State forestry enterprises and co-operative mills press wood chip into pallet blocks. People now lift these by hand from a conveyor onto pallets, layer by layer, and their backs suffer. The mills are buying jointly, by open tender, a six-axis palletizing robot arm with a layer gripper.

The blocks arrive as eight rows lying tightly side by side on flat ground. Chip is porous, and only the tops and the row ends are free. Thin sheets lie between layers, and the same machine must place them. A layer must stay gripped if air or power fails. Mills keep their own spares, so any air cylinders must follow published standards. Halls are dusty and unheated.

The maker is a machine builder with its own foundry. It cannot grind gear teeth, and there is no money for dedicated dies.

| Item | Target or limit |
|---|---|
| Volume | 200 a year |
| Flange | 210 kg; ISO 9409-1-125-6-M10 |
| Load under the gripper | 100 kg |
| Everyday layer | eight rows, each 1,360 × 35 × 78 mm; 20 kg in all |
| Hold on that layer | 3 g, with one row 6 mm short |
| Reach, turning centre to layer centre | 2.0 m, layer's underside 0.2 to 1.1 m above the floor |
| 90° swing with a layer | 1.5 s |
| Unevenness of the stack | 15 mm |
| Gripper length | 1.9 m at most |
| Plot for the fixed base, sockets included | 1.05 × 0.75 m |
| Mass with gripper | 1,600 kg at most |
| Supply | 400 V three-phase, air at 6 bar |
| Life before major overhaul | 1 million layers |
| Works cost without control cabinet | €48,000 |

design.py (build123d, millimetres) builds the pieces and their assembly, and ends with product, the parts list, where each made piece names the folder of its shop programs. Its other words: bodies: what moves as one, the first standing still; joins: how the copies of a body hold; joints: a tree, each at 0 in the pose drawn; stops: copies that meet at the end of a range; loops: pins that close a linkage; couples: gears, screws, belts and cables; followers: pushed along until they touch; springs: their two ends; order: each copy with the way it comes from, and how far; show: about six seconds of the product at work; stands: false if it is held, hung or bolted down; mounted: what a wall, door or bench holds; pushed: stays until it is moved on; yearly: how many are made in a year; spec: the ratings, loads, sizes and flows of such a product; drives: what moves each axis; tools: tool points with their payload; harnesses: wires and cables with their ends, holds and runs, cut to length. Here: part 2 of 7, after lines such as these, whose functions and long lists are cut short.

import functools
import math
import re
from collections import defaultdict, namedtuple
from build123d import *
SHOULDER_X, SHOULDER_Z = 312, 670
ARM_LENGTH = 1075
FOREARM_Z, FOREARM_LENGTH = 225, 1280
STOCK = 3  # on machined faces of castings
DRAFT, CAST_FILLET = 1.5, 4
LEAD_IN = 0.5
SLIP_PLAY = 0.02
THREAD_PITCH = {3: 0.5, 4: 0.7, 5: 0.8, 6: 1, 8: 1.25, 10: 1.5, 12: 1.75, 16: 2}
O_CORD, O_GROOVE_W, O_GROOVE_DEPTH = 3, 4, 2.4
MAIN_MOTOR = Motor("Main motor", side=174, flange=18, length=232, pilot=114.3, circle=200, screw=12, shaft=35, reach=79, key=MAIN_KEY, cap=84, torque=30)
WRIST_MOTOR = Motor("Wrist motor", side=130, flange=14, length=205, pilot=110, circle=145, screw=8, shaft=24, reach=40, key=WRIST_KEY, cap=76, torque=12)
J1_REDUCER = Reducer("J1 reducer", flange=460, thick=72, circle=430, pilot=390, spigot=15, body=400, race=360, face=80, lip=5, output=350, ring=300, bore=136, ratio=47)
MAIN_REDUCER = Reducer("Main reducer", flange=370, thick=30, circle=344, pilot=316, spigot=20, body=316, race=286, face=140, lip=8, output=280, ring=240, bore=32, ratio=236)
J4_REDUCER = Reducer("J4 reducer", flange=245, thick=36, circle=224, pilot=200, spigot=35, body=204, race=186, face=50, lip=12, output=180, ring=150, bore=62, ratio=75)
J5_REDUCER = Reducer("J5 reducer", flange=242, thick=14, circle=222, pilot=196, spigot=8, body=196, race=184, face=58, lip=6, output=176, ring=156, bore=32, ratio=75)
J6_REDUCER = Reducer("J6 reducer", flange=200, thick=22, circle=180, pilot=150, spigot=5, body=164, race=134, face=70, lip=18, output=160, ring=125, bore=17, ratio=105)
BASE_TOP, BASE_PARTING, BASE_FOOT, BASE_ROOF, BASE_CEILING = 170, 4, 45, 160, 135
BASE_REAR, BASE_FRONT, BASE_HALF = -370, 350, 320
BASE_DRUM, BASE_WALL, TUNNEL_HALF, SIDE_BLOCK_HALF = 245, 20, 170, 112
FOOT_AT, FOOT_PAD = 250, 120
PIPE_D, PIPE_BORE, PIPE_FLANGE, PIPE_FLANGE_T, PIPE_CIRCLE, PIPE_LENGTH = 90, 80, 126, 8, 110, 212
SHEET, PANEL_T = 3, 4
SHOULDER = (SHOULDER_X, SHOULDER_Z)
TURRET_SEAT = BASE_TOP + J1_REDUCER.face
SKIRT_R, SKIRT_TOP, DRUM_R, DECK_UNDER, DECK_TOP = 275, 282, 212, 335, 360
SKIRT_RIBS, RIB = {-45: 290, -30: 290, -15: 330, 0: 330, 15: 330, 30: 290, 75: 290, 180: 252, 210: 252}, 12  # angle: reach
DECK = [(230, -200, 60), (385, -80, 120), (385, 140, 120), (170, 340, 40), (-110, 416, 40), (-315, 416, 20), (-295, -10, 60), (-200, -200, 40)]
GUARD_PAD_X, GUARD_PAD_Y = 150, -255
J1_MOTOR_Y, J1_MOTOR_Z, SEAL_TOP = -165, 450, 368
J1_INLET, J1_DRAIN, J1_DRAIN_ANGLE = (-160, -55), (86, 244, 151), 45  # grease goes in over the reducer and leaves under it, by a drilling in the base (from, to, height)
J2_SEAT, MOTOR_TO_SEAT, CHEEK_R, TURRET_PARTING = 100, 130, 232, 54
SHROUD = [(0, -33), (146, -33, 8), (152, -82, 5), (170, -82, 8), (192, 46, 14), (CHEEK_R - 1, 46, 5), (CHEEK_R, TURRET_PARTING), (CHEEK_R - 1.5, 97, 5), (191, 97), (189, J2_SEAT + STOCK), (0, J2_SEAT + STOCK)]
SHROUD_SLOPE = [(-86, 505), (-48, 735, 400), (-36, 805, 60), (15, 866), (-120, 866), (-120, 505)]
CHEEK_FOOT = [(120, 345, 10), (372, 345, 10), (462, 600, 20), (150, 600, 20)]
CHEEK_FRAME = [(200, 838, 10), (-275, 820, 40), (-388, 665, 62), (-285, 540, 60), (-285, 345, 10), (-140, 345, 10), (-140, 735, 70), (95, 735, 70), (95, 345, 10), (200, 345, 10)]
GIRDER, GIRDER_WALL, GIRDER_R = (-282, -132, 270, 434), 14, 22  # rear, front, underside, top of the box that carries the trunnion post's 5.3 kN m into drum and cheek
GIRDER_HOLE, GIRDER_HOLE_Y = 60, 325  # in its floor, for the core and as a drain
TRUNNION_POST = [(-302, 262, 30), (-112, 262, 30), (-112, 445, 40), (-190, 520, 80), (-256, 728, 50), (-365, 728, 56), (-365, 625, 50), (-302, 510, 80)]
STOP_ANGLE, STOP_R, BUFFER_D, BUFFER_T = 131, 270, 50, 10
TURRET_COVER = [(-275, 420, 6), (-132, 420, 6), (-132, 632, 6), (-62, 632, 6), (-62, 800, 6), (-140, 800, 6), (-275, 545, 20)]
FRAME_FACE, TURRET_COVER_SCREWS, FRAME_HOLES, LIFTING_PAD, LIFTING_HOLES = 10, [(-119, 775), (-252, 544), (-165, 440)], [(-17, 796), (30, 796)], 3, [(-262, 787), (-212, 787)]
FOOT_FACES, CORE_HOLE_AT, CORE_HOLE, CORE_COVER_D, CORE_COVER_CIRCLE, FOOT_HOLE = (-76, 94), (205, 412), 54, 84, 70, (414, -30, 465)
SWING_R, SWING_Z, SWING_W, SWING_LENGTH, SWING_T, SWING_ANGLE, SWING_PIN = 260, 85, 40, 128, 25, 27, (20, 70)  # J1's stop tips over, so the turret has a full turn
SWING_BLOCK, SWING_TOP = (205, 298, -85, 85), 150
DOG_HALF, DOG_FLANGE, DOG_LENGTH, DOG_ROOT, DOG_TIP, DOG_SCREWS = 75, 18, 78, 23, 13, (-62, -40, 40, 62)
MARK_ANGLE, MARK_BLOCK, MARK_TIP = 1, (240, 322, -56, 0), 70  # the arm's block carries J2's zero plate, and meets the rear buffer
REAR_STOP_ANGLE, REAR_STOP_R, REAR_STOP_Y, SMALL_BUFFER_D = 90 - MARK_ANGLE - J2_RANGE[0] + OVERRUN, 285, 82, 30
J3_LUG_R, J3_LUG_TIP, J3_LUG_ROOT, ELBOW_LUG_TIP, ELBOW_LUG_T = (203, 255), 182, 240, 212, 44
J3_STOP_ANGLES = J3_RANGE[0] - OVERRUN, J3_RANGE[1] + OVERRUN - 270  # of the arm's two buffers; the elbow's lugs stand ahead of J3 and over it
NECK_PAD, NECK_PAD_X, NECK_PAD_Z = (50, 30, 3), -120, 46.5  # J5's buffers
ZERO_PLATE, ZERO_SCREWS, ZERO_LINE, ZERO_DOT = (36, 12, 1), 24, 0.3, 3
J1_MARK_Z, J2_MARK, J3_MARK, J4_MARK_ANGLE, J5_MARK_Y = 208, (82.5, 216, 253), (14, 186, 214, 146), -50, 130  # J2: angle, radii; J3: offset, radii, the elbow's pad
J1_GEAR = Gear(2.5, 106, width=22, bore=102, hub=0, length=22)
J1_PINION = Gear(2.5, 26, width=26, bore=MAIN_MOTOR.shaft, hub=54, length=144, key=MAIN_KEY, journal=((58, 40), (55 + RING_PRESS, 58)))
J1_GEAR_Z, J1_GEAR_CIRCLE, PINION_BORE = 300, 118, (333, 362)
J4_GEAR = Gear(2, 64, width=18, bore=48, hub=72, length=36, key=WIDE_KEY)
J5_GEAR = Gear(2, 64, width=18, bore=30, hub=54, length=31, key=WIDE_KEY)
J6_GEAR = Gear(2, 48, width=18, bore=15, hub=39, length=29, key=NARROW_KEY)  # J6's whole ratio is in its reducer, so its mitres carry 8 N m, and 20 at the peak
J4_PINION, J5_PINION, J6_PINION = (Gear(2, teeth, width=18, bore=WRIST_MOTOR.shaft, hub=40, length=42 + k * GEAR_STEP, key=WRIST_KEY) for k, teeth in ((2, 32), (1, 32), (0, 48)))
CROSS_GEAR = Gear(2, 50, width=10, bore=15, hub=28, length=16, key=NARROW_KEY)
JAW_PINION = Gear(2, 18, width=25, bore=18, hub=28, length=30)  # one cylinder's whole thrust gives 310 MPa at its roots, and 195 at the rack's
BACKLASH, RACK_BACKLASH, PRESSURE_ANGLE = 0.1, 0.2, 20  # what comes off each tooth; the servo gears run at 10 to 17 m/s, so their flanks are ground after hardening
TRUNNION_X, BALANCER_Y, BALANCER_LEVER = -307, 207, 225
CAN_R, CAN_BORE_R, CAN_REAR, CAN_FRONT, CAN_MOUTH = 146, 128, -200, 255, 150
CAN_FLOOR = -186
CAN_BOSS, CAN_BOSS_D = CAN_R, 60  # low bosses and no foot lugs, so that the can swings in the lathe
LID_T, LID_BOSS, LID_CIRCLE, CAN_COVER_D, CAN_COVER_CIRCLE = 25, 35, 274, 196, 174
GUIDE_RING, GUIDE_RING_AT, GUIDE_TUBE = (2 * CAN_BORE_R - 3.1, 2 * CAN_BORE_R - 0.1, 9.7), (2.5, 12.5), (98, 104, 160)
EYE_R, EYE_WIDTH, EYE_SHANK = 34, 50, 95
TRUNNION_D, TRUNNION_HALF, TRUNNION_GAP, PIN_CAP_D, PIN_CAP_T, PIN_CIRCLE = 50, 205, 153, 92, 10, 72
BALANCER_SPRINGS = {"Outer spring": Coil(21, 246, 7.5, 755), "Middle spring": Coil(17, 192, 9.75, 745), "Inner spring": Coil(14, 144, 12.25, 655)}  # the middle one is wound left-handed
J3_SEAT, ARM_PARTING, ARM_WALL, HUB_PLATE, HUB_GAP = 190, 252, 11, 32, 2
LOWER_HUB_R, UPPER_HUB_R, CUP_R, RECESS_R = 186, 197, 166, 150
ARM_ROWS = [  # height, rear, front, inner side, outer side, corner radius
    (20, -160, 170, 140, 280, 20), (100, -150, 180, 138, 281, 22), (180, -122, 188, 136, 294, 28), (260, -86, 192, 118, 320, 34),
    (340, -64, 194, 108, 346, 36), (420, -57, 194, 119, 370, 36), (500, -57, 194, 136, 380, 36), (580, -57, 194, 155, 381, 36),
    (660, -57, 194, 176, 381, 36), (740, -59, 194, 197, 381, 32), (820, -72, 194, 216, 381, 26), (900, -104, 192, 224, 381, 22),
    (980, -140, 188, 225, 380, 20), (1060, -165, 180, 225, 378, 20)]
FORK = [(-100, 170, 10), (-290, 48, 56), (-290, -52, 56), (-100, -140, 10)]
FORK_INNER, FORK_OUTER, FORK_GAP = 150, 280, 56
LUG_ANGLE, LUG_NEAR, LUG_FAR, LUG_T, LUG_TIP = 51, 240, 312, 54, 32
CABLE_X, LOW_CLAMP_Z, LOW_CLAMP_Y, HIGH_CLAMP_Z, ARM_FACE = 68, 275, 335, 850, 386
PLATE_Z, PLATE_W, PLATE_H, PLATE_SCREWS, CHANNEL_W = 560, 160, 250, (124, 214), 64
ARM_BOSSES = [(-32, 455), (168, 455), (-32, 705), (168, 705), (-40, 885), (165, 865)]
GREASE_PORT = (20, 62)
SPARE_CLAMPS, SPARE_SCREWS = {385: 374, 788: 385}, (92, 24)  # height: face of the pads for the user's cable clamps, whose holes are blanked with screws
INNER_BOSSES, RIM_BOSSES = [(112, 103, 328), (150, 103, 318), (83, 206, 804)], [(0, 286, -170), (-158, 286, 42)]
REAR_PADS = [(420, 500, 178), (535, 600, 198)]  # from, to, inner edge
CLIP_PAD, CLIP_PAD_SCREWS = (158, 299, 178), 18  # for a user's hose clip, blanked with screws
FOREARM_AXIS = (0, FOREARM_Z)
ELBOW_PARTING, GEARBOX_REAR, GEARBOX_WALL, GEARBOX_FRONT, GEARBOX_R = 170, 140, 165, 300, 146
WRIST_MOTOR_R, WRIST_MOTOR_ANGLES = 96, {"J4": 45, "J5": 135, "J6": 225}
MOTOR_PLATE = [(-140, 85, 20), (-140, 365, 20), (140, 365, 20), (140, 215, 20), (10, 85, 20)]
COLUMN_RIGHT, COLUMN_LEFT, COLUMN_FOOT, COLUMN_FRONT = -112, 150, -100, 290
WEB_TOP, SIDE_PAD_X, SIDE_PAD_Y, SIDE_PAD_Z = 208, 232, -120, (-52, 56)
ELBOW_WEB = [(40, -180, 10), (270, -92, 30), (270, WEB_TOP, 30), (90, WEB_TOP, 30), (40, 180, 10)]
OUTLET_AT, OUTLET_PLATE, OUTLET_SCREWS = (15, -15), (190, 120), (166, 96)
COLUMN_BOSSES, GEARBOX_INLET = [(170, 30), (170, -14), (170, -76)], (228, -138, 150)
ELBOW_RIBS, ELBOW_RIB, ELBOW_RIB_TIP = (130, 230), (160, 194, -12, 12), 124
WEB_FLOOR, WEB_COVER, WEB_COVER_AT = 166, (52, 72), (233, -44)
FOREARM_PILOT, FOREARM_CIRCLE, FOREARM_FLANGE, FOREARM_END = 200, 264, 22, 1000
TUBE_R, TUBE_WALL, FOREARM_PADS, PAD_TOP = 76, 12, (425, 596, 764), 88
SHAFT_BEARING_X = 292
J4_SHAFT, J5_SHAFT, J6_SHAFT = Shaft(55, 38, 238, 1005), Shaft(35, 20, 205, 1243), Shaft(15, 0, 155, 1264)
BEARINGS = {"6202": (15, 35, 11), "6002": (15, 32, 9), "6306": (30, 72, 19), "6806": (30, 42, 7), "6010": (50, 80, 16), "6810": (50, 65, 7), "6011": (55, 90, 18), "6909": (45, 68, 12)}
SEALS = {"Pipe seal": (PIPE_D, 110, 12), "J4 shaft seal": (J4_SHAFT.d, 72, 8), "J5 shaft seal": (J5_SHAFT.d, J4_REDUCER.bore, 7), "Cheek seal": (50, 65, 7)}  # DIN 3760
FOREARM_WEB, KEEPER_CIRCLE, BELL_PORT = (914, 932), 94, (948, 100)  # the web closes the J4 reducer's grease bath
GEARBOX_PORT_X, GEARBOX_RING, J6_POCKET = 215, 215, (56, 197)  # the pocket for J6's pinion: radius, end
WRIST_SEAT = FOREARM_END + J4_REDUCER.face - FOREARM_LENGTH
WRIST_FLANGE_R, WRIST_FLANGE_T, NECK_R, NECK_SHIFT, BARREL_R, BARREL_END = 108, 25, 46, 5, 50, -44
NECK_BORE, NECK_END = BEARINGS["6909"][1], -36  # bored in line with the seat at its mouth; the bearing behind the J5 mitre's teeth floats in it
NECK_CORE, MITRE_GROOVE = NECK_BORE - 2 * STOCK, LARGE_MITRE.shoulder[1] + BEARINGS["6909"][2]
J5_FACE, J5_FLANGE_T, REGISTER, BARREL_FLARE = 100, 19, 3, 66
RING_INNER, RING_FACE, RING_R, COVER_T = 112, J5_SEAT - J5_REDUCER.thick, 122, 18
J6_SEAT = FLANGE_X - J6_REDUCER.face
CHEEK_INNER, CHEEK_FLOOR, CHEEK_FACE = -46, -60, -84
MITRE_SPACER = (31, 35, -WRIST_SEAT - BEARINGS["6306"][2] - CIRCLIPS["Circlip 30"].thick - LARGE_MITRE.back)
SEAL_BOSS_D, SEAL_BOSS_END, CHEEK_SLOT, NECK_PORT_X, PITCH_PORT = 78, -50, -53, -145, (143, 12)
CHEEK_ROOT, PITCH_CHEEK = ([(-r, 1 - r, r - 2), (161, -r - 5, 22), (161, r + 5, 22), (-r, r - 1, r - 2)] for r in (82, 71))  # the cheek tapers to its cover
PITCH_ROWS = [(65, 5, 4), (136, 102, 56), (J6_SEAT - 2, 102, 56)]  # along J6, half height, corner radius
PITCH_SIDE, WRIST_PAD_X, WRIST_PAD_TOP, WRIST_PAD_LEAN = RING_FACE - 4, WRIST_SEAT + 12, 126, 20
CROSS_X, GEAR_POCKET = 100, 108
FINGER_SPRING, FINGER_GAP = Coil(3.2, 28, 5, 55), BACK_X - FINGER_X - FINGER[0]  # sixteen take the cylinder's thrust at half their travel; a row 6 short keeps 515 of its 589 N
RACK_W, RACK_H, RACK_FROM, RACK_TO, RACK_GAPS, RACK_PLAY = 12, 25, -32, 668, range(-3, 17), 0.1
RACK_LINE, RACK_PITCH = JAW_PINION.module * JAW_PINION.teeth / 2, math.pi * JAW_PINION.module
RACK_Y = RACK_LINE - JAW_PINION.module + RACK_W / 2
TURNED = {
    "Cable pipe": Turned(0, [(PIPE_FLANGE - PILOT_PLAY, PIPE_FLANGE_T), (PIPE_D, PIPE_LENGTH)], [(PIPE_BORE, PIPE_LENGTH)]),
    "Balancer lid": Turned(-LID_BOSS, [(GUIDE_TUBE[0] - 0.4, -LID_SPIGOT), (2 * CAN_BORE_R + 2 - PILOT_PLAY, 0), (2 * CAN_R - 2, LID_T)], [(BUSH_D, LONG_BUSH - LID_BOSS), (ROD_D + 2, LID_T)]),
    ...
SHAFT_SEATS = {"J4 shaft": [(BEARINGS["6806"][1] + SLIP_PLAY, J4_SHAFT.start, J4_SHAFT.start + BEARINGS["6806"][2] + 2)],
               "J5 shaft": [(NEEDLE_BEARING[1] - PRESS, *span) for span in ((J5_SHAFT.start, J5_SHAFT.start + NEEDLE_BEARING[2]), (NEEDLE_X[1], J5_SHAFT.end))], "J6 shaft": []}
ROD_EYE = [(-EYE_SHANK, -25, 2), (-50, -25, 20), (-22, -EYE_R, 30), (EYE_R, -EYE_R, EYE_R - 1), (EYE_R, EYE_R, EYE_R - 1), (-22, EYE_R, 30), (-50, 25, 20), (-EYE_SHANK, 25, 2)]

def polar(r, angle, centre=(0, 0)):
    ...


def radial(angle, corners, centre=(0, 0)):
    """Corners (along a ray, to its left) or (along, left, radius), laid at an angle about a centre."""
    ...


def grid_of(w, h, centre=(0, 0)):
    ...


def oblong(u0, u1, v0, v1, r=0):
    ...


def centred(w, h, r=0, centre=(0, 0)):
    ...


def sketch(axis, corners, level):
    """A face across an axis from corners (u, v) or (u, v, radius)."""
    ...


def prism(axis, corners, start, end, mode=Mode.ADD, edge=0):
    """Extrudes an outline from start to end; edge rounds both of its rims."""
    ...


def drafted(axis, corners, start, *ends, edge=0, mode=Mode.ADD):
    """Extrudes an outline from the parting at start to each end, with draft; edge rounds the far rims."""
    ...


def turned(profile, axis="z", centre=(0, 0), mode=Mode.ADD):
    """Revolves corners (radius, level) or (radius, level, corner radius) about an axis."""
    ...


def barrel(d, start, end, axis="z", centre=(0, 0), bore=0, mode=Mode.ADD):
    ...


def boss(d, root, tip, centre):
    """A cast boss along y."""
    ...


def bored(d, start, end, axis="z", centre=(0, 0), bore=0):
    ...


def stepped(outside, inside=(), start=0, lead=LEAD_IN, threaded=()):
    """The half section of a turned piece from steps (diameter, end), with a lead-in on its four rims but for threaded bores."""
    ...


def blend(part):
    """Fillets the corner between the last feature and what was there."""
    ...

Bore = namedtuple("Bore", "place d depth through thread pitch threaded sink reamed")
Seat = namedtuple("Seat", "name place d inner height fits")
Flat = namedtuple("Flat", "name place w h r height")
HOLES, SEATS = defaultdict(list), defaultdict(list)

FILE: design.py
def facing(at, way, across=None):
    """The place at a point whose z points along way and whose x points across."""
    return Location(Plane(at, across or ((0, 1, 0) if abs(way[0]) > 0.99 else (1, 0, 0)), way))


def hole(piece, place, d, depth, through=True, thread=0, pitch=0, threaded=0, sink=None, reamed=False):
    if not any((h.place.position - place.position).length < 0.01 for h in HOLES[piece]):
        HOLES[piece].append(Bore(place, d, depth, through, thread, pitch, threaded, sink, reamed))


def tapped(piece, place, thread, length, through=False, pitch=0):
    """A tapped hole through a wall of that length, or a blind one for a screw that enters so far."""
    pitch = pitch or THREAD_PITCH[thread]
    threaded = length if through else math.ceil(length + 1.5 * pitch)
    hole(piece, place, round(thread - pitch + 0.01, 1), length if through else math.ceil(threaded + 2 * pitch), through, thread, pitch, threaded)


def seat(piece, name, at, way, d, height=STOCK + 1, inner=0, fits=False):
    SEATS[piece].append(Seat(name, facing(at, way), d, inner, height, fits))


def ring_groove(piece, at, way, bore):
    """The groove for an O-ring in a machined face."""
    seat(piece, "O-ring groove", Vector(at) - Vector(way) * O_GROOVE_DEPTH, way, bore + O_CORD + O_GROOVE_W, O_GROOVE_DEPTH, bore + O_CORD - O_GROOVE_W)


def flat(piece, name, at, way, w, h, height=STOCK + 1, r=11):
    SEATS[piece].append(Flat(name, facing(at, way), w, h, r, height))


def machined(piece):
    """Cuts the seats, flats and holes that are listed for a piece."""
    def cutter(place, profile):
        return Solid.revolve(sketch("y", profile, 0), 360, Axis.Z).moved(place)
    for s in SEATS[piece]:
        if isinstance(s, Flat):
            add(Solid.extrude(sketch("z", centred(s.w, s.h, s.r), 0), (0, 0, s.height)).moved(s.place), mode=Mode.SUBTRACT)
        else:
            mouth = [(s.d / 2, s.height - LEAD_IN), (s.d / 2 + LEAD_IN, s.height)] if s.fits else [(s.d / 2, s.height)]
            add(cutter(s.place, [(s.inner / 2, 0), (s.d / 2, 0), *mouth, (s.inner / 2, s.height)]), mode=Mode.SUBTRACT)
    cutters = []
    for h in HOLES[piece]:
        foot = -h.depth - 0.5 * h.through
        d, step = h.sink or (h.thread, h.threaded)
        wall = [(d / 2, 0.5), (d / 2, -step), (h.d / 2, -step), (h.d / 2, foot)] if 0 < step < h.depth else [(max(d, h.d) / 2, 0.5), (max(d, h.d) / 2, foot)]
        cutters.append(cutter(h.place, [(0, 0.5), *wall, (0, foot)]))
    if cutters:
        add(cutters, mode=Mode.SUBTRACT)


def half_tooth(module, teeth, r):
    """Half the angle of an involute tooth at a radius, in degrees."""
    pressure = math.radians(PRESSURE_ANGLE)
    roll = math.acos(min(1, module * teeth / 2 * math.cos(pressure) / r))
    return math.degrees((math.pi / 2 - BACKLASH / module) / teeth + math.tan(pressure) - pressure - math.tan(roll) + roll)


UP, DOWN, AHEAD, BEHIND, LEFT, RIGHT = (0, 0, 1), (0, 0, -1), (1, 0, 0), (-1, 0, 0), (0, 1, 0), (0, -1, 0)


# ================================================================ castings: skin, cored room, machining
def casting(piece, skin, room):
    with BuildPart() as part:
        add(skin)
        add(room, mode=Mode.SUBTRACT)
        machined(piece)
    return part.part


@functools.cache
def base_skin():
    with BuildPart() as skin:
        drafted("z", oblong(BASE_REAR + 4, BASE_FRONT, -BASE_HALF, BASE_HALF, 40), BASE_PARTING, BASE_FOOT, edge=6)
        turned([(0, BASE_PARTING), (BASE_DRUM, BASE_PARTING), (BASE_DRUM - 8, BASE_ROOF + 5, 8), (187, BASE_ROOF + 5), (183, BASE_TOP + 2 * STOCK), (170, BASE_TOP + 2 * STOCK), (167, BASE_TOP + STOCK), (0, BASE_TOP + STOCK)])
        blend(skin)
        drafted("z", centred(2 * SIDE_BLOCK_HALF, 2 * BASE_HALF - 16, 20), BASE_PARTING, BASE_ROOF, edge=10)
        blend(skin)
        prism("x", [(-TUNNEL_HALF, BASE_PARTING), (TUNNEL_HALF, BASE_PARTING), (TUNNEL_HALF - 4, BASE_ROOF, 14), (4 - TUNNEL_HALF, BASE_ROOF, 14)], BASE_REAR, -100)
        blend(skin)
        for angle in (-28, 28):  # ribs to the front feet
            add(Solid.make_loft([sketch("z", oblong(200, reach, -half, half, 4), z).outer_wire() for reach, half, z in ((370, 12, BASE_FOOT - 2), (240, 8, BASE_ROOF - 5))], True).rotate(Axis.Z, angle))
        drafted("z", radial(J1_DRAIN_ANGLE, oblong(200, J1_DRAIN[1] + 4, -26, 26, 10)), BASE_PARTING, BASE_ROOF + 8)  # pad for the grease outlet
        drafted("z", oblong(*SWING_BLOCK, 14), BASE_PARTING, SWING_TOP, edge=4)
        lean = math.radians(SWING_ANGLE)
        pocket = [(SWING_Z - 25, SWING_W / 2 + 2)] + [(z, (z - SWING_Z) * math.tan(lean) + SWING_W / 2 / math.cos(lean)) for z in (SWING_Z + 25, SWING_TOP + 1)]
        loft([sketch("z", centred(SWING_T + 2 + (z - pocket[0][0]) / 20, 2 * half, 0, (SWING_R, 0)), z) for z, half in pocket], ruled=True, mode=Mode.SUBTRACT)
        for foot in grid_of(2 * FOOT_AT, 2 * FOOT_AT):
            drafted("z", centred(FOOT_PAD, FOOT_PAD, 20, foot), BASE_PARTING, -STOCK)
    return skin.part


@functools.cache
def base_room():
    inside, roof = BASE_DRUM - BASE_WALL, BASE_ROOF - BASE_WALL + 4
    with BuildPart() as room:
        turned([(0, 0), (inside, 0), (inside - 8, roof + 2, 12), (176, roof + 2, 4), (170, BASE_CEILING - STOCK), (130, BASE_CEILING - STOCK), (120, roof + 2, 4), (PIPE_BORE / 2 + 1, roof + 2, 6), (PIPE_BORE / 2 + 1, BASE_TOP + 8), (0, BASE_TOP + 8)])
        prism("y", oblong(BASE_WALL - SIDE_BLOCK_HALF, SIDE_BLOCK_HALF - BASE_WALL, -12, roof, 12), 170, BASE_HALF - 30)
        prism("y", oblong(BASE_WALL - SIDE_BLOCK_HALF, SIDE_BLOCK_HALF - BASE_WALL, -12, roof, 12), -170, 30 - BASE_HALF)
        prism("x", oblong(BASE_WALL + 4 - TUNNEL_HALF, TUNNEL_HALF - BASE_WALL - 4, -12, BASE_CEILING - 5, 12), BASE_REAR - 5, -100)
        rib = Solid.extrude(sketch("x", [(-15, BASE_CEILING), (15, BASE_CEILING), (20, BASE_ROOF), (-20, BASE_ROOF)], J1_DRAIN[0] - 20), (BASE_DRUM, 0, 0))
        add(rib.rotate(Axis.Z, J1_DRAIN_ANGLE), mode=Mode.SUBTRACT)  # round the outlet's drilling
    return room.part


def make_base():
    return casting("Base", base_skin(), base_room())


def stop_block(inset):
    """The block on the turret that the arm's lug meets."""
    slant = 90 - STOP_ANGLE - math.degrees(inset * 1.6 / STOP_R)
    return [(*polar(185, slant, SHOULDER), 5), (*polar(308 - 3 * inset, slant, SHOULDER), 8), (350, 385 + inset, 5), (350, 490, 5)]


def girder_section():
    """A box with round corners, flared into the deck on both sides."""
    rear, front, under, top = GIRDER
    ahead, behind = ([(x, under, GIRDER_R), (x, DECK_UNDER - CAST_FILLET, 8), (x + out, (DECK_UNDER + DECK_TOP) / 2), (x, DECK_TOP + CAST_FILLET, 8), (x, top, GIRDER_R)] for x, out in ((front, 14), (rear, -14)))
    return ahead + behind[::-1]


@functools.cache
def turret_skin():
    trunnion, motor = (TRUNNION_X, SHOULDER_Z), (0, J1_MOTOR_Y)
    with BuildPart() as skin:
        drafted("y", CHEEK_FRAME, TURRET_PARTING, FRAME_FACE, edge=5)
        drafted("y", CHEEK_FRAME, TURRET_PARTING, TURRET_PARTING + 2)
        drafted("y", CHEEK_FOOT, TURRET_PARTING, *FOOT_FACES, edge=6)
        drafted("y", [(52, 762, 10), (95, 762, 10), (125, 812, 10), (52, 810, 10)], FRAME_FACE - 2, FRAME_FACE + 24, mode=Mode.SUBTRACT)  # lightening pocket
        drafted("y", oblong(-285, -190, 762, 812, 14), FRAME_FACE + 4, LIFTING_PAD, edge=3)  # lifting pad
        blend(skin)
        bored(2 * 160, -90, 0, "y", SHOULDER)
        turned(SHROUD, "y", SHOULDER)
        prism("x", SHROUD_SLOPE, SHOULDER_X - 200, SHOULDER_X + 200, Mode.SUBTRACT)
        drafted("y", stop_block(0), TURRET_PARTING, 12, 90, edge=3)
        drafted("y", radial(REAR_STOP_ANGLE, oblong(222, 318, BUFFER_T, 56, 6), SHOULDER), TURRET_PARTING, J2_SEAT, edge=2)
        turned([(0, BALANCER_Y - TRUNNION_HALF - STOCK), (52, BALANCER_Y - TRUNNION_HALF - STOCK), (56, FRAME_FACE + 4), (0, FRAME_FACE + 4)], "y", trunnion)
        blend(skin)
        prism("z", DECK, DECK_UNDER, DECK_TOP, edge=5)
        blend(skin)
        turned([(0, TURRET_SEAT - STOCK), (234, TURRET_SEAT - STOCK), (238, TURRET_SEAT + 4), (SKIRT_R, TURRET_SEAT + 4, 4), (SKIRT_R, SKIRT_TOP, 4), (DRUM_R, SKIRT_TOP + 4, 8), (DRUM_R, DECK_TOP - 6, 6), (0, DECK_TOP - 6)])
        blend(skin)
        prism("y", girder_section(), TURRET_PARTING, BALANCER_Y + TRUNNION_GAP + GIRDER_WALL)
        prism("y", TRUNNION_POST, BALANCER_Y + TRUNNION_GAP, BALANCER_Y + TRUNNION_HALF - 6, edge=5)
        blend(skin)
        barrel(108, BALANCER_Y + TRUNNION_HALF - 10, BALANCER_Y + TRUNNION_HALF + STOCK, "y", trunnion)
        add([Solid.extrude(sketch("y", [(205, SKIRT_TOP - 2), (SKIRT_R - 6, SKIRT_TOP - 2), (reach, DECK_UNDER + 2), (205, DECK_UNDER + 2)], -RIB / 2), (0, RIB, 0)).rotate(Axis.Z, angle) for angle, reach in SKIRT_RIBS.items()])
        for x in (-GUARD_PAD_X, GUARD_PAD_X):
            prism("z", oblong(x - 36, x + 36, GUARD_PAD_Y - 20, -170, 10), DECK_UNDER - 2, DECK_TOP + 2, edge=3)
        prism("z", oblong(-SWING_R - 20, -228, -DOG_HALF - 5, DOG_HALF + 5, 8), TURRET_SEAT - STOCK, SKIRT_TOP - 2)  # pad for the stop dog
        turned([(0, DECK_UNDER), (82, DECK_UNDER), (72, SEAL_TOP, 4), (0, SEAL_TOP)])
        blend(skin)
        turned([(0, SKIRT_TOP), (62, SKIRT_TOP), (62, J1_MOTOR_Z - 50, 20), (84, J1_MOTOR_Z - 28), (0, J1_MOTOR_Z - 28)], "z", motor)
        prism("z", centred(180, 180, 16, motor), J1_MOTOR_Z - 32, J1_MOTOR_Z + STOCK)
    return skin.part


@functools.cache
def turret_room():
    motor_face, (rear, front, under, top) = J2_SEAT - MOTOR_TO_SEAT, GIRDER
    with BuildPart() as room:
        prism("y", oblong(rear + GIRDER_WALL, front - GIRDER_WALL, under + GIRDER_WALL, top - GIRDER_WALL, GIRDER_R - GIRDER_WALL), TURRET_PARTING - 7, BALANCER_Y + TRUNNION_HALF - 26, edge=6)
        bored(2 * DRUM_R, TURRET_SEAT, DECK_TOP)
        prism("x", oblong(0, BALANCER_Y - TRUNNION_GAP, DECK_UNDER, top), rear, front, Mode.SUBTRACT)  # under the deck the girder's inner end is open
        barrel(GIRDER_HOLE, under - 8, under + 2 * GIRDER_WALL, "z", ((rear + front) / 2, GIRDER_HOLE_Y))
        prism("y", [(142, DECK_TOP + 4, 12), (358, DECK_TOP + 4, 12), (425, 560, 12), (165, 560, 12)], -58, 76, edge=8)
        prism("y", stop_block(18), 32, 70)
        bored(2 * 178, -90, 100, "y", SHOULDER)
        barrel(CORE_HOLE, FOOT_FACES[0] - 24, FOOT_FACES[1] + 2, "y", CORE_HOLE_AT)
        turned([(0, motor_face - 8), (MAIN_MOTOR.pilot / 2 - STOCK, motor_face - 8), (MAIN_MOTOR.pilot / 2 - STOCK, motor_face + 32), (150, motor_face + 32, 10), (164, 58, 8), (MAIN_REDUCER.pilot / 2 - STOCK, 68), (MAIN_REDUCER.pilot / 2 - STOCK, J2_SEAT + 8), (0, J2_SEAT + 8)], "y", SHOULDER)
        turned([(0, TURRET_SEAT - 8), (J1_REDUCER.pilot / 2 - STOCK, TURRET_SEAT - 8), (J1_REDUCER.pilot / 2 - STOCK, DECK_UNDER, 10), (PIPE_D / 2 + 3, DECK_UNDER), (PIPE_D / 2 + 3, SEAL_TOP + 4), (0, SEAL_TOP + 4)])
        turned([(0, 290), (42, 290, 5), (42, PINION_BORE[1] - 3), (48, PINION_BORE[1] + 9), (48, J1_MOTOR_Z - 40), (MAIN_MOTOR.pilot / 2 - STOCK, J1_MOTOR_Z - 20), (MAIN_MOTOR.pilot / 2 - STOCK, J1_MOTOR_Z + 8), (0, J1_MOTOR_Z + 8)], "z", (0, J1_MOTOR_Y))
    return room.part


def make_turret():
    return casting("Turret", turret_skin(), turret_room())


ARM_HUBS = [((0, 0), J2_SEAT, LOWER_HUB_R, 284), ((0, ARM_LENGTH), J3_SEAT, UPPER_HUB_R, 384)]  # centre, reducer's seat, radius, outer side


def arm_section(z, rear, front, inner, outer, r, wall=0):
    """The arm's outline at a height: a box with round corners, widest at the parting."""
    slope = math.tan(math.radians(DRAFT))
    rear, front, inner, outer, r = rear + wall, front - wall, inner + wall, outer - wall, r - wall
    near, far = slope * (ARM_PARTING - inner), slope * (outer - ARM_PARTING)
    return sketch("z", [(rear + near, inner, r), (front - near, inner, r), (front, ARM_PARTING), (front - far, outer, r), (rear + far, outer, r), (rear, ARM_PARTING)], z)


def cable_channel(wall, mode):
    floor = [(LOW_CLAMP_Z + 25 - wall, LOW_CLAMP_Y - 2 - wall), (PLATE_Z + 150, LOW_CLAMP_Y - 2 - wall), (HIGH_CLAMP_Z - 30 + wall, ARM_FACE - 8 - wall)]
    half = CHANNEL_W / 2 + wall
    loft([sketch("z", [(CABLE_X - half + (400 - y) / 12, y, 6), (CABLE_X + half - (400 - y) / 12, y, 6), (CABLE_X + half, 400), (CABLE_X - half, 400)], z) for z, y in floor], ruled=True, mode=mode)


@functools.cache
def lower_arm_skin():
    with BuildPart() as skin:
        loft([arm_section(*row) for row in ARM_ROWS])
        for centre, level, r, outer in ARM_HUBS:
            rim = level + MAIN_REDUCER.thick + HUB_GAP
            turned([(0, rim), (r - (ARM_PARTING - rim) / 40, rim, 3), (r, ARM_PARTING + 1), (r - (outer - ARM_PARTING) / 40, outer, 16), (0, outer)], "y", centre)
        drafted("y", FORK, ARM_PARTING - 1, FORK_INNER, FORK_OUTER - 3, edge=6)
        blend(skin)
        turned([(0, ARM_PARTING + 8), (50, ARM_PARTING + 8), (48, FORK_OUTER + STOCK), (0, FORK_OUTER + STOCK)], "y", (-BALANCER_LEVER, 0))
        lug = Solid.extrude(sketch("x", [(LUG_TIP, LUG_NEAR, 6), (134, LUG_NEAR, 6), (150, 200, 6), (246, 200, 6), (236, 262, 10), (130, LUG_FAR, 20), (LUG_TIP, LUG_FAR, 6)], 0), (-LUG_T, 0, 0))
        add(lug.rotate(Axis.Y, LUG_ANGLE))
        drafted("y", radial(90 - MARK_ANGLE, oblong(*MARK_BLOCK, 8)), 140, MARK_TIP, edge=4)
        blend(skin)
        drafted("y", centred(PLATE_W + 12, PLATE_H + 12, 20, (CABLE_X, PLATE_Z)), 360, ARM_FACE + STOCK)
        blend(skin)
        drafted("y", centred(124, 60, 10, (CABLE_X, LOW_CLAMP_Z)), 305, LOW_CLAMP_Y + STOCK)
        drafted("y", centred(124, 60, 10, (CABLE_X, HIGH_CLAMP_Z)), 374, ARM_FACE + STOCK)
        blend(skin)
        for centre in ARM_BOSSES:
            turned([(0, 345), (20, 345), (15, ARM_FACE + STOCK), (0, ARM_FACE + STOCK)], "y", centre)
        for z, y in SPARE_CLAMPS.items():
            drafted("y", centred(120, 50, 10, (CABLE_X, z)), y - 26, y)
        drafted("y", centred(CLIP_PAD_SCREWS + 18, 18, 6, CLIP_PAD[::2]), CLIP_PAD[1] - 20, CLIP_PAD[1])
        for start, end, y in REAR_PADS:
            drafted("y", oblong(-59, -50, start, end), ARM_PARTING, y, ARM_PARTING + 8)
        near, far = J3_LUG_R
        front, rear = (radial(angle, [(near, side * BUFFER_T, 4), (far, side * BUFFER_T, 4)], (0, ARM_LENGTH)) for angle, side in zip(J3_STOP_ANGLES, (-1, 1)))
        drafted("y", front + rear[::-1], J3_LUG_ROOT, J3_LUG_TIP)
        cable_channel(0, Mode.SUBTRACT)
        for centre, level, r, outer in ARM_HUBS:
            face = level + MAIN_REDUCER.face + HUB_PLATE
            turned([(0, face - 16), (92, face - 16, 6), (98, face + 2), (RECESS_R, face + 2, 5), (RECESS_R + 12, face + 70), (0, face + 70)], "y", centre, Mode.SUBTRACT)
            boss(34, face - 20, face - 12, (GREASE_PORT[0], centre[1] + GREASE_PORT[1]))
        for x, y, z in INNER_BOSSES + RIM_BOSSES:
            boss(28, y + math.copysign(24, ARM_PARTING - y), y, (x, z))
    return skin.part


@functools.cache
def lower_arm_room():
    with BuildPart() as room:
        loft([arm_section(*row, ARM_WALL) for row in ARM_ROWS[1:-1]])
        for centre, level, r, outer in ARM_HUBS:
            bored(2 * CUP_R + 30, 0, 450, "y", centre)
        cable_channel(ARM_WALL, Mode.SUBTRACT)
        for centre in ARM_BOSSES:
            bored(36, 358, 450, "y", centre)
        for centre, level, r, outer in ARM_HUBS:
            face = level + MAIN_REDUCER.face
            turned([(0, level + 25), (CUP_R + 2, level + 25), (CUP_R, face - 4, 8), (96, face - 4), (92, face + 2), (0, face + 2)], "y", centre)
        barrel(64, 130, 230, "z", (40, 192))  # core holes
        barrel(64, ARM_LENGTH - 230, ARM_LENGTH - 130, "z", (40, 280))
        prism("y", [(-320, -170), (-110, -170), *[(*polar(LOWER_HUB_R + 2, angle), 150) for angle in range(225, 130, -15)], (-110, 200), (-320, 200)], BALANCER_Y - FORK_GAP / 2, BALANCER_Y + FORK_GAP / 2)
    return room.part


def make_lower_arm():
    return casting("Lower arm", lower_arm_skin(), lower_arm_room())


J6_MOTOR_AT = polar(WRIST_MOTOR_R, WRIST_MOTOR_ANGLES["J6"], FOREARM_AXIS)


@functools.cache
def elbow_housing_skin():
    motor_face = J3_SEAT - MOTOR_TO_SEAT - STOCK
    with BuildPart() as skin:
        turned([(0, motor_face), (124, motor_face, 4), (128, 116, 5), (170, 116, 12), (178, 150, 8), (UPPER_HUB_R - 1, 152, 6), (UPPER_HUB_R, ELBOW_PARTING), (UPPER_HUB_R - 1, J3_SEAT + STOCK), (0, J3_SEAT + STOCK)], "y")
        prism("y", ELBOW_WEB, 138, 178, edge=8)
        blend(skin)
        for angle in ELBOW_RIBS:
            drafted("y", radial(angle, oblong(*ELBOW_RIB, 6)), ELBOW_PARTING, ELBOW_RIB_TIP, edge=4)
        prism("x", oblong(72, 146, -92, 140, 16), 60, 170)  # neck between the two gear cases
        prism("x", oblong(COLUMN_RIGHT, COLUMN_LEFT, COLUMN_FOOT, 190, 22), GEARBOX_REAR + 4, COLUMN_FRONT, edge=8)
        prism("x", MOTOR_PLATE, GEARBOX_REAR - STOCK, GEARBOX_WALL + 2)
        turned([(0, GEARBOX_REAR + 8), (GEARBOX_R - 2, GEARBOX_REAR + 8, 6), (GEARBOX_R - 2, 262), (GEARBOX_R + 1, 266), (GEARBOX_R + 1, GEARBOX_FRONT + STOCK), (0, GEARBOX_FRONT + STOCK)], "x", FOREARM_AXIS)
        turned([(0, GEARBOX_WALL), (J6_POCKET[0] + 9, GEARBOX_WALL), (J6_POCKET[0] + 9, J6_POCKET[1] + 10, 12), (0, J6_POCKET[1] + 10)], "x", J6_MOTOR_AT)
        for z in SIDE_PAD_Z:  # equipment pads
            prism("y", centred(84, 32, 15, (SIDE_PAD_X, z)), COLUMN_RIGHT + 4, SIDE_PAD_Y)
            blend(skin)
        barrel(30, -GEARBOX_R - 4, -120, "y", (GEARBOX_PORT_X, FOREARM_Z))  # grease bosses
        blend(skin)
        barrel(30, FOREARM_Z + 120, FOREARM_Z + GEARBOX_R + 4, "z", (GEARBOX_PORT_X, 0))
        blend(skin)
        boss(32, -100, GEARBOX_INLET[1], GEARBOX_INLET[::2])
        for centre in COLUMN_BOSSES:
            boss(24, COLUMN_RIGHT + 6, SIDE_PAD_Y, centre)
        near, far = J3_LUG_R
        prism("y", [(300, 0), (near, 0), (near, -near, near - 1), (0, -near), (0, -300), (300, -300)], WEB_FLOOR, J3_SEAT, Mode.SUBTRACT)  # the arm's lug passes here
        drafted("y", [(0, 170, 4), (76, 170, 4), (ELBOW_LUG_T + 4, far, 4), (0, far, 4)], ELBOW_PARTING, 162, 186)
        for lug in (oblong(near, far, 0, ELBOW_LUG_T, 4), oblong(0, ELBOW_LUG_T, near, far, 4)):
            drafted("y", lug, ELBOW_PARTING, ELBOW_LUG_TIP)
        drafted("y", centred(46, 20, 4, (J3_MARK[0], -J3_MARK[1])), ELBOW_PARTING, J3_MARK[3])
    return skin.part


@functools.cache
def elbow_housing_room():
    motor_face = J3_SEAT - MOTOR_TO_SEAT
    with BuildPart() as room:
        prism("x", oblong(COLUMN_RIGHT + 14, COLUMN_LEFT - 14, COLUMN_FOOT + 14, 150, 12), GEARBOX_WALL - 5, COLUMN_FRONT - 14)
        prism("x", oblong(86, 134, -76, 70, 10), 90, 200)
        bored(2 * GEARBOX_R - 4, 100, 320, "x", FOREARM_AXIS)
        bored(2 * J6_POCKET[0] + 18, 100, J6_POCKET[1] + 10, "x", J6_MOTOR_AT)
        turned([(0, 50), (128, 50), (134, 110), (172, 118), (182, 160), (0, 160)], "y", mode=Mode.SUBTRACT)
        prism("x", centred(OUTLET_SCREWS[0] - 24, OUTLET_SCREWS[1] - 20, 12, OUTLET_AT), 260, COLUMN_FRONT + 8)
        prism("y", centred(WEB_COVER[0] - 16, WEB_COVER[1] - 30, 8, WEB_COVER_AT), COLUMN_LEFT - 20, WEB_FLOOR + 2)
        turned([(0, motor_face - 8), (MAIN_MOTOR.pilot / 2 - STOCK, motor_face - 8), (MAIN_MOTOR.pilot / 2 - STOCK, motor_face + 32), (112, motor_face + 32, 8), (115, 130, 10), (MAIN_REDUCER.pilot / 2 - STOCK, 130, 4), (MAIN_REDUCER.pilot / 2 - STOCK, J3_SEAT + 8), (0, J3_SEAT + 8)], "y")
        turned([(0, GEARBOX_WALL + STOCK), (30, GEARBOX_WALL + STOCK), (34, GEARBOX_WALL), (130, GEARBOX_WALL, 8), (130, 256, 8), (112, 274, 6), (FOREARM_PILOT / 2 - STOCK, 278), (FOREARM_PILOT / 2 - STOCK, GEARBOX_FRONT + 8), (0, GEARBOX_FRONT + 8)], "x", FOREARM_AXIS)
        for angle in WRIST_MOTOR_ANGLES.values():
            barrel(74, GEARBOX_REAR - 8, 264, "x", polar(WRIST_MOTOR_R, angle, FOREARM_AXIS))
        mouth = WRIST_MOTOR.pilot / 2 - STOCK
        turned([(0, GEARBOX_REAR - 8), (mouth, GEARBOX_REAR - 8), (mouth, GEARBOX_REAR + 6), (J6_POCKET[0], GEARBOX_REAR + 10), (*J6_POCKET, 4), (0, J6_POCKET[1])], "x", J6_MOTOR_AT)
    return room.part


def make_elbow_housing():
    return casting("Elbow housing", elbow_housing_skin(), elbow_housing_room())


@functools.cache
def forearm_skin():
    back, bell = GEARBOX_FRONT + FOREARM_FLANGE + STOCK, J4_REDUCER.flange / 2
    with BuildPart() as skin:
        turned([(0, SHAFT_BEARING_X - STOCK), (FOREARM_PILOT / 2 + STOCK, SHAFT_BEARING_X - STOCK), (FOREARM_PILOT / 2 + STOCK, GEARBOX_FRONT - STOCK), (GEARBOX_R, GEARBOX_FRONT - STOCK), (GEARBOX_R, back, 3), (112, back, 8),
                (TUBE_R + 8, 365, 40), (TUBE_R, 400, 80), (TUBE_R, 890, 20), (TUBE_R + 10, 905, 12), (TUBE_R + 14, 930, 25), (bell, 966, 16), (bell, FOREARM_END + STOCK), (0, FOREARM_END + STOCK)], "x")
        for x in FOREARM_PADS:
            drafted("z", centred(38, 92, 16, (x, 0)), 50, PAD_TOP, edge=2)
            blend(skin)
    return skin.part


@functools.cache
def forearm_room():
    inside, seat_r, web_r = TUBE_R - TUBE_WALL, BEARINGS["6010"][1] / 2 - STOCK, SEALS["J4 shaft seal"][1] / 2 - STOCK
    with BuildPart() as room:
        turned([(0, SHAFT_BEARING_X - 8), (seat_r, SHAFT_BEARING_X - 8), (seat_r, 316), (96, 316, 6), (inside + 8, 358, 30), (inside - 4, 400, 60), (inside - 4, 790), (inside, 810), (inside, FOREARM_WEB[0], 8),
                (web_r, FOREARM_WEB[0]), (web_r, FOREARM_WEB[1] + STOCK), (inside + 14, FOREARM_WEB[1] + STOCK, 5), (inside + 16, 958, 4), (J4_REDUCER.pilot / 2 - STOCK, 958, 5), (J4_REDUCER.pilot / 2 - STOCK, FOREARM_END + 8), (0, FOREARM_END + 8)], "x")
    return room.part


def make_forearm():
    return casting("Forearm", forearm_skin(), forearm_room())


@functools.cache
def wrist_body_skin():
    back, under = WRIST_SEAT + WRIST_FLANGE_T, J5_FACE - J5_FLANGE_T
    with BuildPart() as skin:
        turned([(0, SEAL_BOSS_END - STOCK), (SEAL_BOSS_D / 2 + STOCK, SEAL_BOSS_END - STOCK), (SEAL_BOSS_D / 2 + STOCK, BARREL_END - STOCK), (BARREL_FLARE, BARREL_END - STOCK),
                (BARREL_FLARE, BARREL_END + 12, 6), (BARREL_R, BARREL_END + 30, 10), (BARREL_R, under, 12), (WRIST_FLANGE_R, under, 8), (WRIST_FLANGE_R, J5_FACE + REGISTER, 2), (0, J5_FACE + REGISTER)], "y")
        turned([(0, back - 5), (NECK_R + 12, back - 5), (NECK_R, back + 40, 80), (NECK_R, 0), (0, 0)], "x", (NECK_SHIFT, 0))
        blend(skin)
        turned([(0, WRIST_SEAT - REGISTER), (WRIST_FLANGE_R, WRIST_SEAT - REGISTER, 2), (WRIST_FLANGE_R, back, 6), (0, back)], "x")
        blend(skin)
        prism("y", oblong(WRIST_SEAT, back - 2, -42, 42, 4), 92, WRIST_FLANGE_R + 5)  # pads for a hose bracket
        add(Solid.extrude(sketch("z", oblong(WRIST_SEAT, back - 2, -42, 42, 4), 92), (0, 0, WRIST_PAD_TOP - 92)).rotate(Axis.X, -WRIST_PAD_LEAN))
        drafted("z", centred(NECK_PAD[0] + 8, NECK_PAD[1] + 8, 8, (NECK_PAD_X, NECK_SHIFT)), 0, NECK_PAD_Z, -NECK_PAD_Z)
    return skin.part


@functools.cache
def wrist_body_room():
    with BuildPart() as room:
        turned([(0, SEAL_BOSS_END - 8), (30, SEAL_BOSS_END - 8), (30, -33), (38, -33, 6), (38, J5_FACE + 8), (0, J5_FACE + 8)], "y")
        barrel(NECK_CORE, WRIST_SEAT - 8, NECK_END, "x")
        barrel(NECK_BORE, NECK_END - STOCK, -18, "x")  # the boring head runs out here
    return room.part


def make_wrist_body():
    return casting("Wrist body", wrist_body_skin(), wrist_body_room())

@functools.cache
def pitch_housing_skin():
    with BuildPart() as skin:
        loft([sketch("x", oblong(CHEEK_FACE + 2, PITCH_SIDE, -half, half, r), x) for x, half, r in PITCH_ROWS], ruled=True)
        turned([(0, 36), (WRIST_FLANGE_R - 20, 36, 4), (WRIST_FLANGE_R - 20, 66, 6), (WRIST_FLANGE_R + 4, 76, 8), (WRIST_FLANGE_R + 4, RING_INNER + 4), (0, RING_INNER + 4)], "y", mode=Mode.SUBTRACT)
        turned([(0, CHEEK_INNER), (BARREL_FLARE + 3, CHEEK_INNER), (BARREL_FLARE + 3, BARREL_END + 14), (0, BARREL_END + 90)], "y", mode=Mode.SUBTRACT)
        turned([(0, RING_INNER), (RING_R, RING_INNER, 5), (RING_R, RING_FACE + STOCK), (0, RING_FACE + STOCK)], "y")
        barrel(J6_REDUCER.flange, J6_SEAT - 24, J6_SEAT + STOCK, "x")
        cheek = Solid.make_loft([sketch("y", outline, y).outer_wire() for outline, y in ((PITCH_CHEEK, CHEEK_FACE - STOCK - 1), (CHEEK_ROOT, CHEEK_INNER))], True)
        add(cheek.fillet(10, cheek.faces().sort_by(Axis.Y)[-1].edges()))
        half = SEAL_BOSS_D / 2 + 4
        prism("y", [(-80, -half), (half, -half, half - 1), (half, half, half - 1), (-80, half)], CHEEK_SLOT, CHEEK_INNER + 1, Mode.SUBTRACT)  # the seal's boss slides in here
        prism("x", oblong(RING_INNER, RING_FACE + STOCK, -30, 30), -RING_R, 1.5 - RING_R, Mode.SUBTRACT)  # flat for the zero plate
        split(bisect_by=Plane.XZ.offset(STOCK - CHEEK_FACE), keep=Keep.BOTTOM)
    return skin.part


@functools.cache
def pitch_housing_room():
    with BuildPart() as room:
        prism("y", [(76, 0, 5), (122, -62, 10), (150, -62, 6), (150, 62, 6), (122, 62, 10)], CHEEK_INNER + 2, 28)
        barrel(48, CHEEK_INNER + 4, 26, "y", (CROSS_X, 0))
        barrel(84, 135, J6_SEAT + 8, "x")
        barrel(J5_REDUCER.body - 2 * STOCK, RING_INNER - 4, RING_FACE + 8, "y")
    return room.part


def make_pitch_housing():
    return casting("Pitch housing", pitch_housing_skin(), pitch_housing_room())


@functools.cache
def balancer_can_skin():
    with BuildPart() as skin:
        turned([(0, CAN_REAR - 6), (CAN_COVER_D / 2 + 4, CAN_REAR - 6), (CAN_COVER_D / 2 + 7, CAN_REAR), (CAN_R, CAN_REAR + 4, 34), (CAN_R, CAN_FRONT + STOCK), (0, CAN_FRONT + STOCK)], "x")
        for side in (-1, 1):
            turned([(0, side * (CAN_R - 12)), (CAN_BOSS_D / 2 + 5, side * (CAN_R - 12)), (CAN_BOSS_D / 2, side * (CAN_BOSS + STOCK - 1)), (0, side * (CAN_BOSS + STOCK + 0.5))], "y")
    return skin.part


@functools.cache
def balancer_can_room():
    with BuildPart() as room:
        turned([(0, CAN_REAR - 12), (CAN_MOUTH / 2, CAN_REAR - 12), (CAN_MOUTH / 2, CAN_FLOOR), (CAN_BORE_R - STOCK, CAN_FLOOR, 3), (CAN_BORE_R - STOCK, CAN_FRONT + 8), (0, CAN_FRONT + 8)], "x")
    return room.part


def make_balancer_can():
    return casting("Balancer can", balancer_can_skin(), balancer_can_room())


# ================================================================ gears and shafts
def keyway(bore, key, start, end, play=0):
    half = (key.width + play) / 2
    prism("z", oblong(0, bore / 2 + key.way, -half, half), start, end, Mode.SUBTRACT)


def fitted_key(d, key, at):
    """The key that a bought shaft comes with, on its +x side."""
    prism("x", centred(key.width - SLIP_PLAY, key.length, key.width / 2 - 0.1, (0, at)), d / 2 - key.seat, d / 2 - key.seat + key.height)


def spur_gear(piece, gear):
    """Teeth from z = 0, the hub behind them; a tooth and the keyway lie on +x."""
    pitch_r = gear.module * gear.teeth / 2
    root, tip = pitch_r - 1.25 * gear.module, pitch_r + gear.module
    foot = max(root, pitch_r * math.cos(math.radians(PRESSURE_ANGLE)))
    flank = [(r, half_tooth(gear.module, gear.teeth, r)) for r in (foot, (foot + tip) / 2, tip)]
    step, edges = 360 / gear.teeth, []
    for k in range(gear.teeth):
        rising, falling = ([polar(r, k * step + side * a) for r, a in flank] for side in (-1, 1))
        roots = [polar(root, k * step + a) for a in (-flank[0][1], flank[0][1], step - flank[0][1])]
        edges += [Edge.make_three_point_arc(*rising), Edge.make_line(rising[2], falling[2]), Edge.make_three_point_arc(*falling), Edge.make_line(*roots[1:])]
        if foot > root:
            edges += [Edge.make_line(roots[0], rising[0]), Edge.make_line(roots[1], falling[0])]
    with BuildPart() as part:
        extrude(Face(Wire(edges)), gear.width, dir=UP)
        if gear.hub:
            turned([(0, gear.width), (gear.hub / 2, gear.width), (gear.hub / 2, gear.length - LEAD_IN), (gear.hub / 2 - LEAD_IN, gear.length), (0, gear.length)])
        for d, end in gear.journal:
            barrel(d, gear.width, end)
        r = gear.bore / 2
        turned([(0, 0), (r + LEAD_IN, 0), (r, LEAD_IN), (r, gear.length - LEAD_IN), (r + LEAD_IN, gear.length), (0, gear.length)], mode=Mode.SUBTRACT)
        if gear.key:
            keyway(gear.bore, gear.key, 0, gear.length)
        machined(piece)
    return part.part


def make_j1_centre_gear():
    return spur_gear("J1 centre gear", J1_GEAR)


def make_j1_pinion():
    return spur_gear("J1 pinion", J1_PINION)


def make_j4_centre_gear():
    return spur_gear("J4 centre gear", J4_GEAR)


def make_j5_centre_gear():
    return spur_gear("J5 centre gear", J5_GEAR)


def make_j6_centre_gear():
    return spur_gear("J6 centre gear", J6_GEAR)


def make_j4_pinion():
    return spur_gear("J4 pinion", J4_PINION)


def make_j5_pinion():
    return spur_gear("J5 pinion", J5_PINION)


def make_j6_pinion():
    return spur_gear("J6 pinion", J6_PINION)


@functools.cache
def make_cross_gear():
    return spur_gear("Cross gear", CROSS_GEAR)


def make_jaw_pinion():
    return spur_gear("Jaw pinion", JAW_PINION)


@functools.cache
def make_jaw_rack():
    """Lies along x; its teeth point to -y, with a gap at x = 0."""
    m, slope = JAW_PINION.module, math.tan(math.radians(PRESSURE_ANGLE))
    flank = [((RACK_PITCH / 2 + RACK_BACKLASH) / 2 - h * slope, RACK_LINE + h) for h in (-1.5 * m, 1.25 * m)]
    with BuildPart() as part:
        prism("x", centred(RACK_W, RACK_H, 0, (RACK_Y, RACK_H / 2)), RACK_FROM, RACK_TO)
        with Locations([(k * RACK_PITCH, 0) for k in RACK_GAPS]):
            prism("z", flank + [(-u, v) for u, v in flank[::-1]], 0, RACK_H, Mode.SUBTRACT)
        machined("Jaw rack")
    return part.part


def make_mitre_spacer():
    return sleeve(*MITRE_SPACER)


def drive_shaft(piece, shaft):
    with BuildPart() as part:
        turned(stepped(TURNED[piece].outside, start=shaft.start, lead=0.3))
        if shaft.bore:
            bored(shaft.bore, shaft.start, shaft.end)
        for d, start, end in SHAFT_SEATS[piece]:
            bored(d, start, end)
        for d, start, end in TURNED[piece].grooves:
            bored(2 * d, start, end, bore=d)
        machined(piece)
    return part.part


def make_j4_shaft():
    return drive_shaft("J4 shaft", J4_SHAFT)


def make_j5_shaft():
    return drive_shaft("J5 shaft", J5_SHAFT)


def make_j6_shaft():
    return drive_shaft("J6 shaft", J6_SHAFT)


# ================================================================ turned pieces
def turned_piece(piece):
    shape = TURNED[piece]
    with BuildPart() as part:
        turned(stepped(shape.outside, shape.inside, shape.start, threaded=[d for male, d, *_ in shape.threads if not male]))
        for d, start, end in shape.grooves:
            bored(2 * d, start, end, bore=d)
        machined(piece)
    return part.part


def make_cable_pipe():
    return turned_piece("Cable pipe")


def make_balancer_lid():
    return turned_piece("Balancer lid")


def make_balancer_piston():
    return turned_piece("Balancer piston")


def make_guide_tube():
    return sleeve(*GUIDE_TUBE)


def make_balancer_rod():
    return turned_piece("Balancer rod")


@functools.cache
def make_trunnion():
    return turned_piece("Trunnion")


def make_rod_pin():
    return turned_piece("Rod pin")


@functools.cache
def make_cartridge():
    return turned_piece("Cartridge")


@functools.cache
def make_cross_shaft():
    return turned_piece("Cross shaft")


def make_wrist_cover():
    return turned_piece("Wrist cover")


def make_tool_adapter():
    return turned_piece("Tool adapter")


@functools.cache
def make_guide_post():
    return turned_piece("Guide post")


@functools.cache
def make_guide_housing():
    return turned_piece("Guide housing")


@functools.cache
def make_float_spacer():
    return turned_piece("Float spacer")


@functools.cache
def make_finger_pin():
    return turned_piece("Finger pin")


@functools.cache
def make_floating_pin():
    return turned_piece("Floating pin")


@functools.cache
def make_beam_stay():
    return turned_piece("Beam stay")


def make_steady_bush():
    return turned_piece("Steady bush")


def make_pinion_stub():
    return turned_piece("Pinion stub")


@functools.cache
def make_cup_post():
    return turned_piece("Cup post")


def coil(spring, fitted):
    with BuildPart() as part:
        barrel(spring.outer, 0, fitted, bore=spring.outer - 2 * spring.wire)
    return part.part


def make_outer_spring():
    return coil(BALANCER_SPRINGS["Outer spring"], BALANCER_FITTED)


def make_middle_spring():
    return coil(BALANCER_SPRINGS["Middle spring"], BALANCER_FITTED)


def make_inner_spring():
    return coil(BALANCER_SPRINGS["Inner spring"], BALANCER_FITTED)


@functools.cache
def make_finger_spring():
    return coil(FINGER_SPRING, FINGER_GAP)


# ================================================================ plates, bars and sections
def plate(piece, corners, thick, windows=()):
    """A flat piece from z = 0 up."""
    with BuildPart() as part:
        prism("z", corners, 0, thick)
        for window in windows:
            prism("z", window, 0, thick, Mode.SUBTRACT)
        machined(piece)
    return part.part


def make_rod_eye():
    return plate("Rod eye", ROD_EYE, EYE_WIDTH)


def make_balancer_cover():
    with BuildPart() as part:
        barrel(CAN_COVER_D, 0, SHEET)
        machined("Balancer cover")
    return part.part


@functools.cache
def make_core_cover():
    with BuildPart() as part:
        barrel(CORE_COVER_D, 0, SHEET)
        machined("Core cover")
    return part.part


def make_turret_cover():
    return plate("Turret cover", TURRET_COVER, SHEET)


def make_web_cover():
    return plate("Web cover", centred(*WEB_COVER, 8), SHEET)


def make_swing_stop():
    half = SWING_W / 2
    return plate("Swing stop", [(-half, -half, half), (half, -half, half), (half, SWING_LENGTH, 8), (-half, SWING_LENGTH, 8)], SWING_T)


def make_stop_dog():
    side = [(DOG_TIP, -DOG_LENGTH, 5), (DOG_ROOT, -DOG_FLANGE, 6), (DOG_HALF, -DOG_FLANGE, 3), (DOG_HALF, 0, 0)]
    return plate("Stop dog", side + [(-u, v, r) for u, v, r in side[::-1]], SWING_T)


@functools.cache
def make_neck_pad():
    return plate("Neck pad", centred(*NECK_PAD[:2], 6), NECK_PAD[2])


@functools.cache
def zero_plate_blank():
    return plate("Zero plate", centred(*ZERO_PLATE[:2], 2), ZERO_PLATE[2])
